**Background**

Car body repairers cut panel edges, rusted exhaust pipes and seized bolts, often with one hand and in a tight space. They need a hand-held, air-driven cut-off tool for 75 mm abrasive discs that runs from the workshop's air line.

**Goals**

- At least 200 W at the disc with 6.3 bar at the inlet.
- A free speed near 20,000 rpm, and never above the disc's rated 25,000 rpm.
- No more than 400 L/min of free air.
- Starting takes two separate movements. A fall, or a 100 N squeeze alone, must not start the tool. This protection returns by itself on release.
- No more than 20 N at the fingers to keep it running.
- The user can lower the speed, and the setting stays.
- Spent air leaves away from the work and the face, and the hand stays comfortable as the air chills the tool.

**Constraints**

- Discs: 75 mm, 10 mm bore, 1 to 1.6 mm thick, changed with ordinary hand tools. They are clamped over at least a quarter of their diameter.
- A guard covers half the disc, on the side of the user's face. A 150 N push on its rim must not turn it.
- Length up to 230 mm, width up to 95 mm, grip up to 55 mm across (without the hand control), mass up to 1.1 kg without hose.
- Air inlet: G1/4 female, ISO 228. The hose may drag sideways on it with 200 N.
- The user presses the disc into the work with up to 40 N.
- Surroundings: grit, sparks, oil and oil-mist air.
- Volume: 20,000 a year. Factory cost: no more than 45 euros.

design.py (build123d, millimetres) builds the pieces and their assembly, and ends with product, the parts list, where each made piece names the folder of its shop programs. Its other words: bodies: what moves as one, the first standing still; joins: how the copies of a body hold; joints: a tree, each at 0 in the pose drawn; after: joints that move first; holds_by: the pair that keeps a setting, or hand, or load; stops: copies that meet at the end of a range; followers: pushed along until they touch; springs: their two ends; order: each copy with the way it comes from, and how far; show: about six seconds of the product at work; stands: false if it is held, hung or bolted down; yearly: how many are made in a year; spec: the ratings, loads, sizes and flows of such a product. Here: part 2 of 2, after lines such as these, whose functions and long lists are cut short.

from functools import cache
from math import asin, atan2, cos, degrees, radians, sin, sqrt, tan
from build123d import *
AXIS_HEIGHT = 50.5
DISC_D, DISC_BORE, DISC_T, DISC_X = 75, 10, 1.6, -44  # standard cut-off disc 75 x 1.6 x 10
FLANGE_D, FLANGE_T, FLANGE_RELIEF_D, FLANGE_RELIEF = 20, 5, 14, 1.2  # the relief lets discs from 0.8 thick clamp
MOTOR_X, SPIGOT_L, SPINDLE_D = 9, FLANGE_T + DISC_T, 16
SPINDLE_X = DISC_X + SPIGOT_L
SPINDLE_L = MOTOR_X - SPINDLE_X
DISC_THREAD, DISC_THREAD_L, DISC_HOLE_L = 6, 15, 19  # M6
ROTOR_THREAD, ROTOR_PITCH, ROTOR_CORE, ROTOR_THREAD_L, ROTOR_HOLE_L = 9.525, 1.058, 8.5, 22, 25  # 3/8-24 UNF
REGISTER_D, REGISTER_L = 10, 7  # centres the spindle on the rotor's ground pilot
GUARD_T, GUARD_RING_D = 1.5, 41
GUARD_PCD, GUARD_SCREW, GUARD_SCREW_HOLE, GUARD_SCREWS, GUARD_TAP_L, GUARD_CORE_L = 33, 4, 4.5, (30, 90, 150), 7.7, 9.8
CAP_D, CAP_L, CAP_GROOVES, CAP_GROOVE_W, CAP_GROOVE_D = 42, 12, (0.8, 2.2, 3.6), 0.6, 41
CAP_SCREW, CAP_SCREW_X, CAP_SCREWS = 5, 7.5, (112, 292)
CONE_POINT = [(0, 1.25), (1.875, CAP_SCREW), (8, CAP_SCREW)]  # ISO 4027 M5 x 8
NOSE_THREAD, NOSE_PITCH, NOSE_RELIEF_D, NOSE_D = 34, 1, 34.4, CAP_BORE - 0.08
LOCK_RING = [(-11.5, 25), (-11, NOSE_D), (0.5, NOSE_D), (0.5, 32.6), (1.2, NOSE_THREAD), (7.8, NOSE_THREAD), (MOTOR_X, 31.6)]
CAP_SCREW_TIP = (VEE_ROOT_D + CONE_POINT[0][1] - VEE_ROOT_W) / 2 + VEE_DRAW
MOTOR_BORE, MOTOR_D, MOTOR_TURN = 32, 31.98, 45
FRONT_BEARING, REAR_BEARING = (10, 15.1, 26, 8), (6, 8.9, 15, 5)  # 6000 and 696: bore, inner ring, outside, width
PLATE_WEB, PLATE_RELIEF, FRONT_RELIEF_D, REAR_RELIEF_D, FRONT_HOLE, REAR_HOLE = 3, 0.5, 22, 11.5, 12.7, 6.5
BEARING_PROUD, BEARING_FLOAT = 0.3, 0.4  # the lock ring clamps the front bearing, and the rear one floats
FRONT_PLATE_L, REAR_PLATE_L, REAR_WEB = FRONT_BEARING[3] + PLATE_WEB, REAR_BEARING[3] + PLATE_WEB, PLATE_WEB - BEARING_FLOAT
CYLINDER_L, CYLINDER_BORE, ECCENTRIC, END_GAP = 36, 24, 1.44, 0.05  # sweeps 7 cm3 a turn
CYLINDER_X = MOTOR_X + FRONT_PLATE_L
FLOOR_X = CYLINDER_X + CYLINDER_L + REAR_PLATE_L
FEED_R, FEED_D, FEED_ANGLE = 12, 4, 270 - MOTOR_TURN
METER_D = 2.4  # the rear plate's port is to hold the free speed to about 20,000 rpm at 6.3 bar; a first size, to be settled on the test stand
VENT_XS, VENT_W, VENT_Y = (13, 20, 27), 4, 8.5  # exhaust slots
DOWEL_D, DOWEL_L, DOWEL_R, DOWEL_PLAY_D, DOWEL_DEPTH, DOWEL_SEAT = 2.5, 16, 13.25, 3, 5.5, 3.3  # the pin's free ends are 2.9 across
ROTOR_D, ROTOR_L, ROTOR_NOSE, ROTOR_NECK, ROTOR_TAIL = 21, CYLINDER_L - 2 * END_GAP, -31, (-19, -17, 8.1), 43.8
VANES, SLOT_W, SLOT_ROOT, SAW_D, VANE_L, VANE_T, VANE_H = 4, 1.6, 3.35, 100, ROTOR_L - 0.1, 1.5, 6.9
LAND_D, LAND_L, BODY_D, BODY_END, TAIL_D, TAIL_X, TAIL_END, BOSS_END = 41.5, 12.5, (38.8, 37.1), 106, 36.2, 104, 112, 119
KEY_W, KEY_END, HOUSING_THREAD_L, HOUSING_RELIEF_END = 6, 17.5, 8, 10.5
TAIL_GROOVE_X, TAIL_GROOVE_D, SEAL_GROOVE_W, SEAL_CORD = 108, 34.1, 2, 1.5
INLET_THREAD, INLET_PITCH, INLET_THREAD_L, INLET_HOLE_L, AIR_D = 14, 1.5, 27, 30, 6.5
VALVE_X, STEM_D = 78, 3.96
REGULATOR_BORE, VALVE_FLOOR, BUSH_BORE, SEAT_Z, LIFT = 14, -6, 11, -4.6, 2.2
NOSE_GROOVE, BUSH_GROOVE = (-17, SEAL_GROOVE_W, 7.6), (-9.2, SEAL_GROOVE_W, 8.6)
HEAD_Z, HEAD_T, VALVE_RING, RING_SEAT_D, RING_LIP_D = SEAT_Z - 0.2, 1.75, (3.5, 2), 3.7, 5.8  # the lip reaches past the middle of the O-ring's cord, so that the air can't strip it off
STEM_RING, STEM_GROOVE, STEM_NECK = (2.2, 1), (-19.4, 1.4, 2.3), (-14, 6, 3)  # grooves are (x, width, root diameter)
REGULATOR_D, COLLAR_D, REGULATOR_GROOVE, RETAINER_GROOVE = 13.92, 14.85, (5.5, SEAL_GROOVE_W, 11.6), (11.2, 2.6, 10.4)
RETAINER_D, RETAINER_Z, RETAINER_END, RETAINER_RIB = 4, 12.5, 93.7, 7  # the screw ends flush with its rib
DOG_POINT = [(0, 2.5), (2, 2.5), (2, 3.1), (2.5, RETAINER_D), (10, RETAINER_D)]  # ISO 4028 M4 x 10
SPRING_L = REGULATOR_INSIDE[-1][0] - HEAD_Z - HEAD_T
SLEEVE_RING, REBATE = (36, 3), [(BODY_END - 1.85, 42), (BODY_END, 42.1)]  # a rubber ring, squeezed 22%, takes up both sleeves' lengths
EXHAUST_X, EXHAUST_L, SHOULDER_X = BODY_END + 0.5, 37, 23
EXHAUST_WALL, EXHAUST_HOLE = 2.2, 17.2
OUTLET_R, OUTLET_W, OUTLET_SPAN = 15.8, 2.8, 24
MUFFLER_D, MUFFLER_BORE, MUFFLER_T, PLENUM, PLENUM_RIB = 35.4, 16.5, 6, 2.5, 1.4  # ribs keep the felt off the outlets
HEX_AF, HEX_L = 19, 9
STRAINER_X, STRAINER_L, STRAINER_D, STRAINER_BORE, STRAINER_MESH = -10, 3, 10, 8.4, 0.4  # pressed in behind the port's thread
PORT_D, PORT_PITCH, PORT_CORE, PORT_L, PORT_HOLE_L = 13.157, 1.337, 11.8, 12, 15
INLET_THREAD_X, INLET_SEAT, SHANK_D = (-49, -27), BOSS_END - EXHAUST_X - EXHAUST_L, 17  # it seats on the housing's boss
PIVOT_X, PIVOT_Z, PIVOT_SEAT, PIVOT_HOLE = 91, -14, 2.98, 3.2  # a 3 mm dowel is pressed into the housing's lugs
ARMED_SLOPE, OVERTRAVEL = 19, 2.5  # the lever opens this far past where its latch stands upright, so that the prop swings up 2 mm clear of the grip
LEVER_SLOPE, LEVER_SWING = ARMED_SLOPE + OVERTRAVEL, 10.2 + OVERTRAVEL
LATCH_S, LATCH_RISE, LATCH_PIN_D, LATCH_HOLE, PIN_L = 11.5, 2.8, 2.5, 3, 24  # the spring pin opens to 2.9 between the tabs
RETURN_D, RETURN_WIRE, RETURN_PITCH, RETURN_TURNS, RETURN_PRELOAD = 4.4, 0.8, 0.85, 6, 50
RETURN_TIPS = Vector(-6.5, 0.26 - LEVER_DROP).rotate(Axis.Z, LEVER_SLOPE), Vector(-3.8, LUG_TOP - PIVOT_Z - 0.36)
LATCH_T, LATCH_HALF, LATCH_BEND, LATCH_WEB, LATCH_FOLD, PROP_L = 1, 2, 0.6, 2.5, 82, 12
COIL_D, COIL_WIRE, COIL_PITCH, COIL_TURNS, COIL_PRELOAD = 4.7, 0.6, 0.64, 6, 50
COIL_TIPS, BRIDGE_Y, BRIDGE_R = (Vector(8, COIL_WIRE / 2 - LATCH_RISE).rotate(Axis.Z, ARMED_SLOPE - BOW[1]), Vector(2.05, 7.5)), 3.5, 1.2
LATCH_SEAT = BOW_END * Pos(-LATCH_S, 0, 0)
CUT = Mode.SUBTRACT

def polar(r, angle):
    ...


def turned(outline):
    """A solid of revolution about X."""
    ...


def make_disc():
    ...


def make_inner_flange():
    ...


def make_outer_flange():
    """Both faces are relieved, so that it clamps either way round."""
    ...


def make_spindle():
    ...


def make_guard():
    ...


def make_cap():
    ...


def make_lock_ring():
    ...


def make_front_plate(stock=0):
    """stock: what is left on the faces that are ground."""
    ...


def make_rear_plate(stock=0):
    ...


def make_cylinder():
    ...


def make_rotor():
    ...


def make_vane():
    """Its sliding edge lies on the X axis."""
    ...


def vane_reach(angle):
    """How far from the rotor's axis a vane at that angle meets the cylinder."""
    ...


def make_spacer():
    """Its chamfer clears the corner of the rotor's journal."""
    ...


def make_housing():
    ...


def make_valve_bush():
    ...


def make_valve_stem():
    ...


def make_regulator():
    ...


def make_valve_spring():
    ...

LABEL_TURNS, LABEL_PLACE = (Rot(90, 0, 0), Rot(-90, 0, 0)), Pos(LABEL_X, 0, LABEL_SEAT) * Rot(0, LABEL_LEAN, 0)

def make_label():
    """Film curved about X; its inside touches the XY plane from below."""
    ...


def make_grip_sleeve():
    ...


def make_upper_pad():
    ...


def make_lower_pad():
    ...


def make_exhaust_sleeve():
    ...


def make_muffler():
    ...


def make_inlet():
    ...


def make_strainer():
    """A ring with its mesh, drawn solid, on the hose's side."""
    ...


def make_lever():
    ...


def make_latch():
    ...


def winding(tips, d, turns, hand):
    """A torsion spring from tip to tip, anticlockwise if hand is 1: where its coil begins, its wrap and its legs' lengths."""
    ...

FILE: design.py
def coil_path(tips, d, pitch, turns, hand, end_z):
    """The coil rises along Z to end_z, and both legs lie square to its axis."""
    start, wrap, _ = winding(tips, d, turns, hand)
    rise = pitch * wrap / 360
    coil = Rot(0, 0, start) * Helix(pitch, rise, d / 2, center=(0, 0, end_z - rise), lefthand=hand < 0, mode=Mode.PRIVATE).edge()
    first, last = tips[0] + (0, 0, end_z - rise), tips[1] + (0, 0, end_z)
    legs = Edge.make_spline([first, coil @ 0], [coil @ 0 - first, coil % 0]), Edge.make_spline([coil @ 1, last], [coil % 1, last - coil @ 1])
    return Wire([legs[0], *[coil.trim(k / 2 / turns, (k + 1) / 2 / turns) for k in range(2 * turns)], legs[1]])


def wire(path, d):
    with BuildPart() as spring:
        with BuildSketch(Plane(path @ 0, z_dir=path % 0)):
            Circle(d / 2)
        sweep(path=path)
    return spring.part


def return_path():
    return coil_path(RETURN_TIPS, RETURN_D, RETURN_PITCH, RETURN_TURNS, 1, RETURN_PITCH * RETURN_TURNS / 2)


def make_lever_spring():
    return wire(return_path(), RETURN_WIRE)


def latch_spring_half():
    """From a tip on the lever to the middle of the bridge."""
    start, wrap, _ = winding(COIL_TIPS, COIL_D, COIL_TURNS, -1)
    leg, bridge = Vector(polar(1, start - wrap - 90)), COIL_TIPS[1]
    path = coil_path((COIL_TIPS[0], bridge - leg * BRIDGE_R), COIL_D, COIL_PITCH, COIL_TURNS, -1, -BRIDGE_Y)
    corner = Edge.make_tangent_arc(path @ 1, leg, bridge + (0, 0, BRIDGE_R - BRIDGE_Y))
    return Wire([*path.edges(), corner, Edge.make_line(corner @ 1, bridge)])


def make_latch_spring():
    with BuildPart() as spring:
        add(wire(latch_spring_half(), COIL_WIRE))
        mirror(about=Plane.XY)
    return spring.part


def make_dowel(d, length):
    with BuildPart() as pin:
        Cylinder(d / 2, length, align=(Align.CENTER, Align.CENTER, Align.MIN))
        chamfer(pin.edges().filter_by(GeomType.CIRCLE), 0.1 * d)
    return pin.part


def make_set_screw(outline, key):
    """Its point lies at the origin."""
    with BuildPart() as screw:
        add(turned(outline))
        with BuildSketch(Plane.YZ.offset(outline[-1][0])):
            RegularPolygon(key / 2, 6, major_radius=False)
        extrude(amount=-key - 0.5, mode=CUT)
    return screw.part


def make_spring_pin(d, length):
    """ISO 8752, as pressed into its hole; its slot faces -y."""
    with BuildPart() as pin:
        with Locations((0, 0, -length / 2)):
            Cylinder(d / 2, length)
            chamfer(pin.edges().filter_by(GeomType.CIRCLE), 0.2 * d, 0.1 * d)
            Cylinder(0.3 * d, length, mode=CUT)
        with Locations((0, -d / 2, -length / 2)):
            Box(0.12 * d, d, length, mode=CUT)
    return pin.part


def make_bearing_ring(inside, outside, width):
    with BuildPart() as ring:
        with BuildSketch():
            Circle(outside / 2)
            Circle(inside / 2, mode=CUT)
        extrude(amount=width)
    return ring.part


def make_bearing(bore, inner, outside, width):
    return make_bearing_ring(bore, inner, width), make_bearing_ring(inner + 0.6, outside, width)


def make_o_ring(bore, cord):
    with BuildPart() as ring:
        Torus((bore + cord) / 2, cord / 2)
    return ring.part


def make_screw(d, length, head_d, head_h, crown, key):
    with BuildPart() as screw:
        Cylinder(head_d / 2, head_h, align=(Align.CENTER, Align.CENTER, Align.MIN))
        fillet(screw.edges().sort_by(Axis.Z)[-1], crown)
        Cylinder(d / 2, length, align=(Align.CENTER, Align.CENTER, Align.MAX))
        with BuildSketch(Plane.XY.offset(head_h)):
            RegularPolygon(key / 2, 6, major_radius=False)
        extrude(amount=-0.6 * head_h, mode=CUT)
    return screw.part


def at(x, y=0, z=0):
    return Pos(x, y, z + AXIS_HEIGHT)


def spot(place):
    return [round(v, 3) for v in place.position]


MOTOR, UPRIGHT, REARWARD, FORWARD, CROSSWISE = Rot(MOTOR_TURN, 0, 0), Rot(0, -90, 0), Rot(0, 90, 0), Rot(0, -90, 0), Pos(0, -PIN_L / 2, 0) * Rot(90, 0, 0)
LEVER_PLACE = at(PIVOT_X, 0, PIVOT_Z) * Rot(0, -LEVER_SLOPE, 0)

LATCH_PIVOT = Pos((LEVER_PLACE * LATCH_SEAT * Pos(0, 0, LATCH_RISE)).position) * Rot(0, -OVERTRAVEL, 0)
COIL_PLACE, RETURN_PLACE = LATCH_PIVOT * Rot(90, 0, 0), at(PIVOT_X, 0, PIVOT_Z) * Rot(90, 0, 0)
VANE_ANGLES = [360 / VANES * k for k in range(VANES)]

if __name__ == "__main__":
    front_inner, front_outer = make_bearing(*FRONT_BEARING)
    rear_inner, rear_outer = make_bearing(*REAR_BEARING)
    vane, label, guard_screw = make_vane(), make_label(), make_screw(GUARD_SCREW, 8, 7, 4, 0.4, 3)
    cap_screw = make_set_screw(CONE_POINT, 2.5)
    assembly = Compound(children=[
        at(0) * make_housing(),  # Housing-1
        at(0) * make_grip_sleeve(),  # Grip sleeve-1
        at(0) * make_upper_pad(),  # Upper pad-1
        at(0) * make_lower_pad(),  # Lower pad-1
        *[at(0) * turn * LABEL_PLACE * label for turn in LABEL_TURNS],  # Label
        at(MOTOR_X) * make_front_plate(),  # Front plate-1
        at(CYLINDER_X) * MOTOR * make_cylinder(),  # Cylinder-1
        at(CYLINDER_X + CYLINDER_L) * MOTOR * make_rear_plate(),  # Rear plate-1
        at(FLOOR_X + DOWEL_SEAT - 0.4) * MOTOR * Pos(0, 0, -DOWEL_R) * REARWARD * make_spring_pin(DOWEL_D, DOWEL_L),  # Locating pin-1

        at(CYLINDER_X + END_GAP) * MOTOR * make_rotor(),  # Rotor-1
        *[at(CYLINDER_X + CYLINDER_L / 2) * Rot(MOTOR_TURN + a, 0, 0) * Pos(0, vane_reach(a), 0) * vane for a in VANE_ANGLES],  # Vane
        at(CYLINDER_X - PLATE_WEB) * make_spacer(),  # Spacer-1
        at(MOTOR_X) * REARWARD * front_inner,  # Front bearing inner-1
        at(MOTOR_X) * REARWARD * front_outer,  # Front bearing outer-1
        at(FLOOR_X - BEARING_FLOAT / 2) * FORWARD * rear_inner,  # Rear bearing inner-1
        at(FLOOR_X - BEARING_FLOAT / 2) * FORWARD * rear_outer,  # Rear bearing outer-1
        at(0) * make_lock_ring(),  # Lock ring-1
        at(-CAP_L) * make_cap(),  # Cap-1
        *[at(CAP_SCREW_X - CAP_L) * Rot(a, 0, 0) * Pos(0, CAP_SCREW_TIP, 0) * Rot(0, 0, 90) * cap_screw for a in CAP_SCREWS],  # Cap screw
        at(-CAP_L) * make_guard(),  # Guard-1
        *[at(-CAP_L - GUARD_T, *polar(GUARD_PCD / 2, a)) * FORWARD * guard_screw for a in GUARD_SCREWS],  # Guard screw
        at(SPINDLE_X) * make_spindle(),  # Spindle-1
        at(DISC_X + DISC_T) * make_inner_flange(),  # Inner flange-1
        at(DISC_X) * make_disc(),  # Disc-1
        at(DISC_X) * Rot(0, 180, 0) * make_outer_flange(),  # Outer flange-1
        at(DISC_X - FLANGE_T + FLANGE_RELIEF) * FORWARD * make_screw(DISC_THREAD, 16, 10.5, 3.3, 2.8, 4),  # Disc screw-1
        at(VALVE_X) * UPRIGHT * make_valve_bush(),  # Valve bush-1
        at(VALVE_X, 0, BUSH_GROOVE[0] + SEAL_GROOVE_W / 2) * make_o_ring(8.5, SEAL_CORD),  # Bush O-ring-1
        at(VALVE_X, 0, NOSE_GROOVE[0] + SEAL_GROOVE_W / 2) * make_o_ring(7.5, SEAL_CORD),  # Nose O-ring-1
        at(VALVE_X) * UPRIGHT * make_valve_stem(),  # Valve stem-1
        at(VALVE_X, 0, HEAD_Z - VALVE_RING[1] / 2) * make_o_ring(*VALVE_RING),  # Valve O-ring-1
        at(VALVE_X, 0, STEM_GROOVE[0] + STEM_GROOVE[1] / 2) * make_o_ring(*STEM_RING),  # Stem O-ring-1
        at(VALVE_X, 0, HEAD_Z + HEAD_T) * make_valve_spring(),  # Valve spring-1
        at(VALVE_X) * UPRIGHT * make_regulator(),  # Regulator-1
        at(VALVE_X, 0, REGULATOR_GROOVE[0] + SEAL_GROOVE_W / 2) * make_o_ring(11.5, SEAL_CORD),  # Regulator O-ring-1
        at(RETAINER_END - DOG_POINT[-1][0], 0, RETAINER_Z) * make_set_screw(DOG_POINT, 2),  # Regulator screw-1
        at((REBATE[0][0] + EXHAUST_X) / 2) * REARWARD * make_o_ring(*SLEEVE_RING),  # Sleeve ring-1
        at(TAIL_GROOVE_X + SEAL_GROOVE_W / 2) * REARWARD * make_o_ring(34, SEAL_CORD),  # Exhaust O-ring-1
        at(EXHAUST_X + SHOULDER_X - EXHAUST_WALL - PLENUM) * FORWARD * make_muffler(),  # Muffler-1
        at(EXHAUST_X) * make_exhaust_sleeve(),  # Exhaust sleeve-1
        at(EXHAUST_X + EXHAUST_L) * make_inlet(),  # Inlet-1
        at(EXHAUST_X + EXHAUST_L + STRAINER_X) * make_strainer(),  # Strainer-1
        LEVER_PLACE * make_lever(),  # Lever-1
        at(PIVOT_X, PIN_L / 2, PIVOT_Z) * Rot(90, 0, 0) * make_dowel(3, PIN_L),  # Lever pin-1
        RETURN_PLACE * make_lever_spring(),  # Lever spring-1
        LATCH_PIVOT * Plane((-LATCH_WEB, 0, 0), x_dir=(0, 0, 1), z_dir=(1, 0, 0)).location * make_latch(),  # Latch-1
        LATCH_PIVOT * CROSSWISE * make_spring_pin(LATCH_PIN_D, PIN_L),  # Latch pin-1
        COIL_PLACE * make_latch_spring(),  # Latch spring-1
    ])


def made(folder, material, finish, **more):
    return {"folder": folder, "material": material, "finish": finish, **more}


def thread(male, d, pitch, x0, x1):
    return {"male": male, "d": d, "pitch": pitch, "from": [x0, 0, 0], "to": [x1, 0, 0]}


def spring_pin(size, grams):
    return {"bought": f"slotted spring pin ISO 8752 {size}", "material": "spring steel", "finish": "oiled spring steel", "grams": grams, "flexible": True}


def set_screw(name, outline, pitch, grams):
    (start, d), (end, _) = outline[-2:]
    return {"bought": f"set screw {name}, with a thread-locking patch", "material": "steel, 45H", "finish": "blackened steel", "grams": grams,
            "threads": [thread(True, d, pitch, start, end)]}


def put(copies, way, travel):
    return {"put": copies.split(", "), "from": way, "travel": travel}


FREE_CUTTING, RED, BLACK = "free-cutting steel 11SMnPb30", "#d0202a plastic", "#222224 plastic"
FRONT, BACK, ABOVE, BELOW, BESIDE = [-1, 0, 0], [1, 0, 0], [0, 0, 1], [0, 0, -1], [0, -1, 0]
VANE_WAYS = [[0, *polar(1, MOTOR_TURN + a)] for a in VANE_ANGLES]

product = {
    "name": "Pneumatic cut-off tool",
    "yearly": 20000,
    "pieces": {
        "Housing": made("housing", "aluminium A380", "aluminium", threads=[
            thread(False, NOSE_THREAD, NOSE_PITCH, 0, HOUSING_THREAD_L), thread(False, INLET_THREAD, INLET_PITCH, BOSS_END, BOSS_END - INLET_THREAD_L)]),
        "Grip sleeve": made("grip_sleeve", "PA6-GF30", "#2c2c2e plastic"),
        "Upper pad": made("upper_pad", "TPE", RED),
        "Lower pad": made("lower_pad", "TPE", RED),
        "Label": made("label", "PC", "#dc3038 plastic"),
        "Front plate": made("front_plate", "sintered steel", "steel"),
        "Cylinder": made("cylinder", "case-hardening steel 16MnCr5", "steel"),
        "Rear plate": made("rear_plate", "sintered steel", "steel"),
        "Rotor": made("rotor", "case-hardening steel 16MnCr5", "steel", threads=[thread(True, ROTOR_THREAD, ROTOR_PITCH, ROTOR_NOSE, ROTOR_NECK[0])]),
        "Vane": made("vane", "phenolic laminate", "#8a5a2b plastic"),
        "Spacer": made("spacer", "steel C45", "steel"),
        "Lock ring": made("lock_ring", FREE_CUTTING, "blackened steel", threads=[thread(True, NOSE_THREAD, NOSE_PITCH, LOCK_RING[4][0], LOCK_RING[5][0])]),
        "Cap": made("cap", FREE_CUTTING, "blackened steel"),
        "Guard": made("guard", "steel DC01", "nickel"),
        "Spindle": made("spindle", "alloy steel 42CrMo4", "blackened steel", threads=[
            thread(False, ROTOR_THREAD, ROTOR_PITCH, SPINDLE_L - REGISTER_L, SPINDLE_L - ROTOR_THREAD_L)]),
        "Inner flange": made("inner_flange", "sintered steel", "blackened steel"),
        "Outer flange": made("outer_flange", "sintered steel", "blackened steel"),
        "Valve bush": made("valve_bush", "brass C360", "blackened brass"),
        "Valve stem": made("valve_stem", "case-hardening steel 16MnCr5", "blackened steel"),
        "Valve spring": made("valve_spring", "spring steel", "steel"),
        "Regulator": made("regulator", "brass C360", "nickel"),
        "Muffler": made("muffler", "felt", "grey felt"),  # an open needle felt
        "Exhaust sleeve": made("exhaust_sleeve", "PA6-GF30", BLACK),
        "Inlet": made("inlet", FREE_CUTTING, "blackened steel", threads=[
            thread(True, INLET_THREAD, INLET_PITCH, *INLET_THREAD_X), thread(False, PORT_D, PORT_PITCH, HEX_L, HEX_L - PORT_L)]),  # sealant seals and locks the male thread
        "Lever": made("lever", "structural steel S355", "nickel"),
        "Lever spring": made("lever_spring", "spring steel", "steel", flexible=True),
        "Latch": made("latch", "steel DC01", "nickel"),
        "Latch spring": made("latch_spring", "spring steel", "steel", flexible=True),
        "Disc": {"bought": "cut-off disc 75 x 1.6 x 10, to 25,000 rpm", "material": "resin-bonded alumina", "finish": "#38332f plastic", "grams": 16},
        "Disc screw": {"bought": "ISO7380 M6x16"},
        "Strainer": {"bought": "press-in strainer 10 x 3, 0.25 mm mesh", "material": "stainless steel", "finish": "steel", "grams": 0.6},
        "Guard screw": {"bought": "ISO4762 M4x8"},  # it has a thread-locking patch
        "Cap screw": set_screw("ISO 4027 M5 x 8, cone point", CONE_POINT, 0.8, 0.8),
        "Front bearing inner": {"bought": "BEARING 6000"},
        "Front bearing outer": {"bought": "BEARING 6000"},
        "Rear bearing inner": {"bought": "BEARING 696"},
        "Rear bearing outer": {"bought": "BEARING 696"},
        "Valve O-ring": {"bought": "ORING 3.5x2", "material": "rubber NBR"},
        "Stem O-ring": {"bought": "ORING 2.2x1", "material": "rubber NBR"},
        "Bush O-ring": {"bought": "ORING 8.5x1.5", "material": "rubber NBR"},
        "Nose O-ring": {"bought": "ORING 7.5x1.5", "material": "rubber NBR"},
        "Sleeve ring": {"bought": "ORING 36x3", "material": "rubber NBR"},
        "Regulator O-ring": {"bought": "ORING 11.5x1.5", "material": "rubber NBR"},
        "Exhaust O-ring": {"bought": "ORING 34x1.5", "material": "rubber NBR"},
        "Locating pin": spring_pin("2.5 x 16, heavy duty, 4.38 kN", 0.368),
        "Regulator screw": set_screw("ISO 4028 M4 x 10, dog point", DOG_POINT, 0.7, 0.65),
        "Lever pin": {"bought": "ISO2338 3x24"},
        "Latch pin": spring_pin("2.5 x 24, heavy duty, 4.38 kN", 0.56),
    },
    "bodies": {
        "frame": ["Housing-1"],
        "rotor": ["Rotor-1", "Spacer-1", "Front bearing inner-1", "Rear bearing inner-1", "Spindle-1", "Inner flange-1", "Disc-1", "Outer flange-1", "Disc screw-1"],
        **{f"vane {k + 1}": [f"Vane-{k + 1}"] for k in range(VANES)},
        "lever": ["Lever-1", "Latch pin-1", "Latch spring-1"],
        "latch": ["Latch-1"],
        "valve": ["Valve stem-1", "Valve O-ring-1", "Stem O-ring-1"],
        "regulator": ["Regulator-1", "Regulator O-ring-1"],
    },
    "joins": [
        ["Upper pad-1", "Grip sleeve-1", "overmould"], ["Lower pad-1", "Grip sleeve-1", "overmould"],
        ["Label-1", "Grip sleeve-1", "glue"], ["Label-2", "Grip sleeve-1", "glue"],
        ["Front bearing inner-1", "Rotor-1", "press"], ["Rear bearing inner-1", "Rotor-1", "press"],
        ["Locating pin-1", "Rear plate-1", "press"], ["Lever pin-1", "Housing-1", "press"], ["Latch pin-1", "Lever-1", "press"],
        ["Strainer-1", "Inlet-1", "press"],
    ],
    "joints": [
        {"name": "spin", "type": "hinge", "on": "frame", "moves": "rotor", "at": spot(at(MOTOR_X)), "axis": FRONT, "holds_by": "load"},
        *[{"name": f"vane {k + 1}", "type": "slide", "on": "rotor", "moves": f"vane {k + 1}", "at": spot(at(CYLINDER_X + CYLINDER_L / 2)), "axis": VANE_WAYS[k],
           "range": [vane_reach(270) - vane_reach(a), vane_reach(90) - vane_reach(a)], "holds_by": "load"} for k, a in enumerate(VANE_ANGLES)],
        {"name": "lever", "type": "hinge", "on": "frame", "moves": "lever", "at": spot(LEVER_PLACE), "axis": [0, 1, 0], "range": [0, LEVER_SWING], "after": {"latch": LATCH_FOLD}},
        {"name": "latch", "type": "hinge", "on": "lever", "moves": "latch", "at": spot(LATCH_PIVOT), "axis": [0, 1, 0], "range": [0, LATCH_FOLD]},
        {"name": "valve", "type": "slide", "on": "frame", "moves": "valve", "at": spot(at(VALVE_X)), "axis": ABOVE, "range": [0, LIFT]},
        {"name": "regulator", "type": "hinge", "on": "frame", "moves": "regulator", "at": spot(at(VALVE_X)), "axis": ABOVE, "holds_by": ["Regulator O-ring-1", "Housing-1"]},
    ],
    "stops": [
        {"joint": "lever", "at": 0, "between": ["Lever-1", "Grip sleeve-1"]},
        {"joint": "lever", "at": LEVER_SWING, "between": ["Latch-1", "Grip sleeve-1"]},
        {"joint": "latch", "at": 0, "between": ["Latch-1", "Lever-1"]},
        {"joint": "latch", "at": LATCH_FOLD, "between": ["Latch-1", "Lever-1"]},
    ],
    "followers": [
        {"joint": "valve", "between": ["Valve stem-1", "Lever-1"], "toward": -1},
        *[{"joint": f"vane {k + 1}", "between": [f"Vane-{k + 1}", "Cylinder-1"], "toward": 1} for k in range(VANES)],  # flung out by air and speed, not by springs
    ],
    "springs": [
        {"copy": "Valve spring-1", "from": ["valve", spot(at(VALVE_X, 0, HEAD_Z + HEAD_T))], "to": ["regulator", spot(at(VALVE_X, 0, HEAD_Z + HEAD_T + SPRING_L))]},
        {"copy": "Lever spring-1", "from": ["lever", spot(RETURN_PLACE * Pos(return_path() @ 0))], "to": ["frame", spot(RETURN_PLACE * Pos(return_path() @ 1))]},
        {"copy": "Latch spring-1", "from": ["lever", spot(COIL_PLACE * Pos(latch_spring_half() @ 0))], "to": ["latch", spot(COIL_PLACE * Pos(COIL_TIPS[1]))]},
    ],
    "order": [
        {"group": "motor", "steps": [
            {"put": ["Rotor-1"]}, put("Spacer-1", FRONT, 30), put("Front plate-1", FRONT, 30),
            put("Front bearing inner-1, Front bearing outer-1", FRONT, 30), put("Spindle-1", FRONT, 20),
            *[put(f"Vane-{k + 1}", VANE_WAYS[k], 15) for k in range(VANES)],
            put("Cylinder-1", BACK, 50), put("Rear plate-1", BACK, 15), put("Rear bearing inner-1, Rear bearing outer-1", BACK, 10), put("Locating pin-1", BACK, 20)]},
        {"group": "grip", "steps": [  # the pads are moulded in place
            {"put": ["Grip sleeve-1"]}, put("Upper pad-1", ABOVE, 20), put("Lower pad-1", BELOW, 20), put("Label-1", BESIDE, 10), put("Label-2", [0, 1, 0], 10)]},
        {"group": "stem", "steps": [{"put": ["Valve stem-1"]}, put("Valve O-ring-1", BELOW, 30), put("Stem O-ring-1", BELOW, 15)]},  # O-rings are stretched on
        {"group": "bush", "steps": [{"put": ["Valve bush-1"]}, put("Bush O-ring-1", BELOW, 20), put("Nose O-ring-1", BELOW, 15)]},
        {"group": "regulator", "steps": [{"put": ["Regulator-1"]}, put("Regulator O-ring-1", BELOW, 20)]},
        {"group": "lever", "steps": [
            {"put": ["Lever-1"]}, {"put": ["Latch-1"], "path": [[-3, 0, 0], [0, 0, -25]]}, put("Latch spring-1", [1, 0, 0.6], 15), put("Latch pin-1", BESIDE, 25)]},
        {"put": ["Housing-1"]}, put("@motor", FRONT, 75), put("Lock ring-1", FRONT, 60), put("Cap-1", FRONT, 50),
        *[put(f"Cap screw-{k + 1}", [0, *polar(1, a)], 15) for k, a in enumerate(CAP_SCREWS)], put("@grip", BACK, 125),
        put("@bush", ABOVE, 55), put("@stem", ABOVE, 60), put("Valve spring-1", ABOVE, 35), put("@regulator", ABOVE, 35), put("Regulator screw-1", BACK, 40),
        put("Sleeve ring-1", BACK, 20), put("Exhaust O-ring-1", BACK, 15), put("Muffler-1", BACK, 15), put("Exhaust sleeve-1", BACK, 30), put("Inlet-1", BACK, 55), put("Strainer-1", BACK, 25),
        put("Lever spring-1", BELOW, 20), put("@lever", BELOW, 20), put("Lever pin-1", BESIDE, 35),
        put("Guard-1", FRONT, 40), put("Guard screw-1, Guard screw-2, Guard screw-3", FRONT, 50), put("Inner flange-1", FRONT, 20),
        {"put": ["Disc-1"], "path": [[-3, 0, 0], [0, 0, -80]]}, put("Outer flange-1", FRONT, 15), put("Disc screw-1", FRONT, 25),
    ],
    "show": [
        {"move": {"latch": LATCH_FOLD}, "seconds": 0.8}, {"move": {"lever": LEVER_SWING}, "seconds": 0.6},
        {"move": {"spin": 1800}, "seconds": 3.5, "steady": True},
        {"move": {"lever": 0}, "seconds": 0.5}, {"move": {"latch": 0}, "seconds": 0.5},
    ],
    "stands": False,

    "spec": {
        "size": [205, 85, None], "grams": 970, "rpm": 20000, "mates": [["Inlet-1", "G1/4"]],
        "loads": [{"in": "Housing-1", "bar": 6.3}, {"joint": "spin", "newton_metres": 0.7}, {"on": "Disc-1", "newtons": 40, "way": ABOVE},
                  {"joint": "lever", "newtons": 100}, {"on": "Guard-1", "newtons": 150, "way": BELOW}, {"on": "Inlet-1", "newtons": 200, "way": BELOW}],
        "flows": [{"of": "air", "bar": 6.3, "in": spot(at(EXHAUST_X + EXHAUST_L + STRAINER_X - 2)), "out": spot(at(FLOOR_X + 2, 0, -FEED_R)),
                   "open": {"latch": LATCH_FOLD, "lever": LEVER_SWING}, "shut": {"lever": 0}, "bore": 4},
                  {"of": "air", "in": spot(at(EXHAUST_X + EXHAUST_L)), "out": spot(at(EXHAUST_X + EXHAUST_L + STRAINER_X + STRAINER_L + 1))},
                  {"of": "air", "in": spot(at(FLOOR_X + 2, 0, -FEED_R)), "out": spot(at(FLOOR_X - REAR_PLATE_L - 4, 0, -FEED_R)), "bore": METER_D},
                  {"of": "air", "in": spot(at(CYLINDER_X + VENT_XS[1]) * MOTOR * Pos(0, CYLINDER_BORE / 2 + 1, 0)), "out": spot(at(BOSS_END - 2, 0, OUTLET_R))},
                  {"of": "air", "in": spot(at(EXHAUST_X + SHOULDER_X - EXHAUST_WALL - PLENUM / 2, OUTLET_R)), "out": spot(at(EXHAUST_X + SHOULDER_X - EXHAUST_WALL / 2, OUTLET_R))}],
    },
}
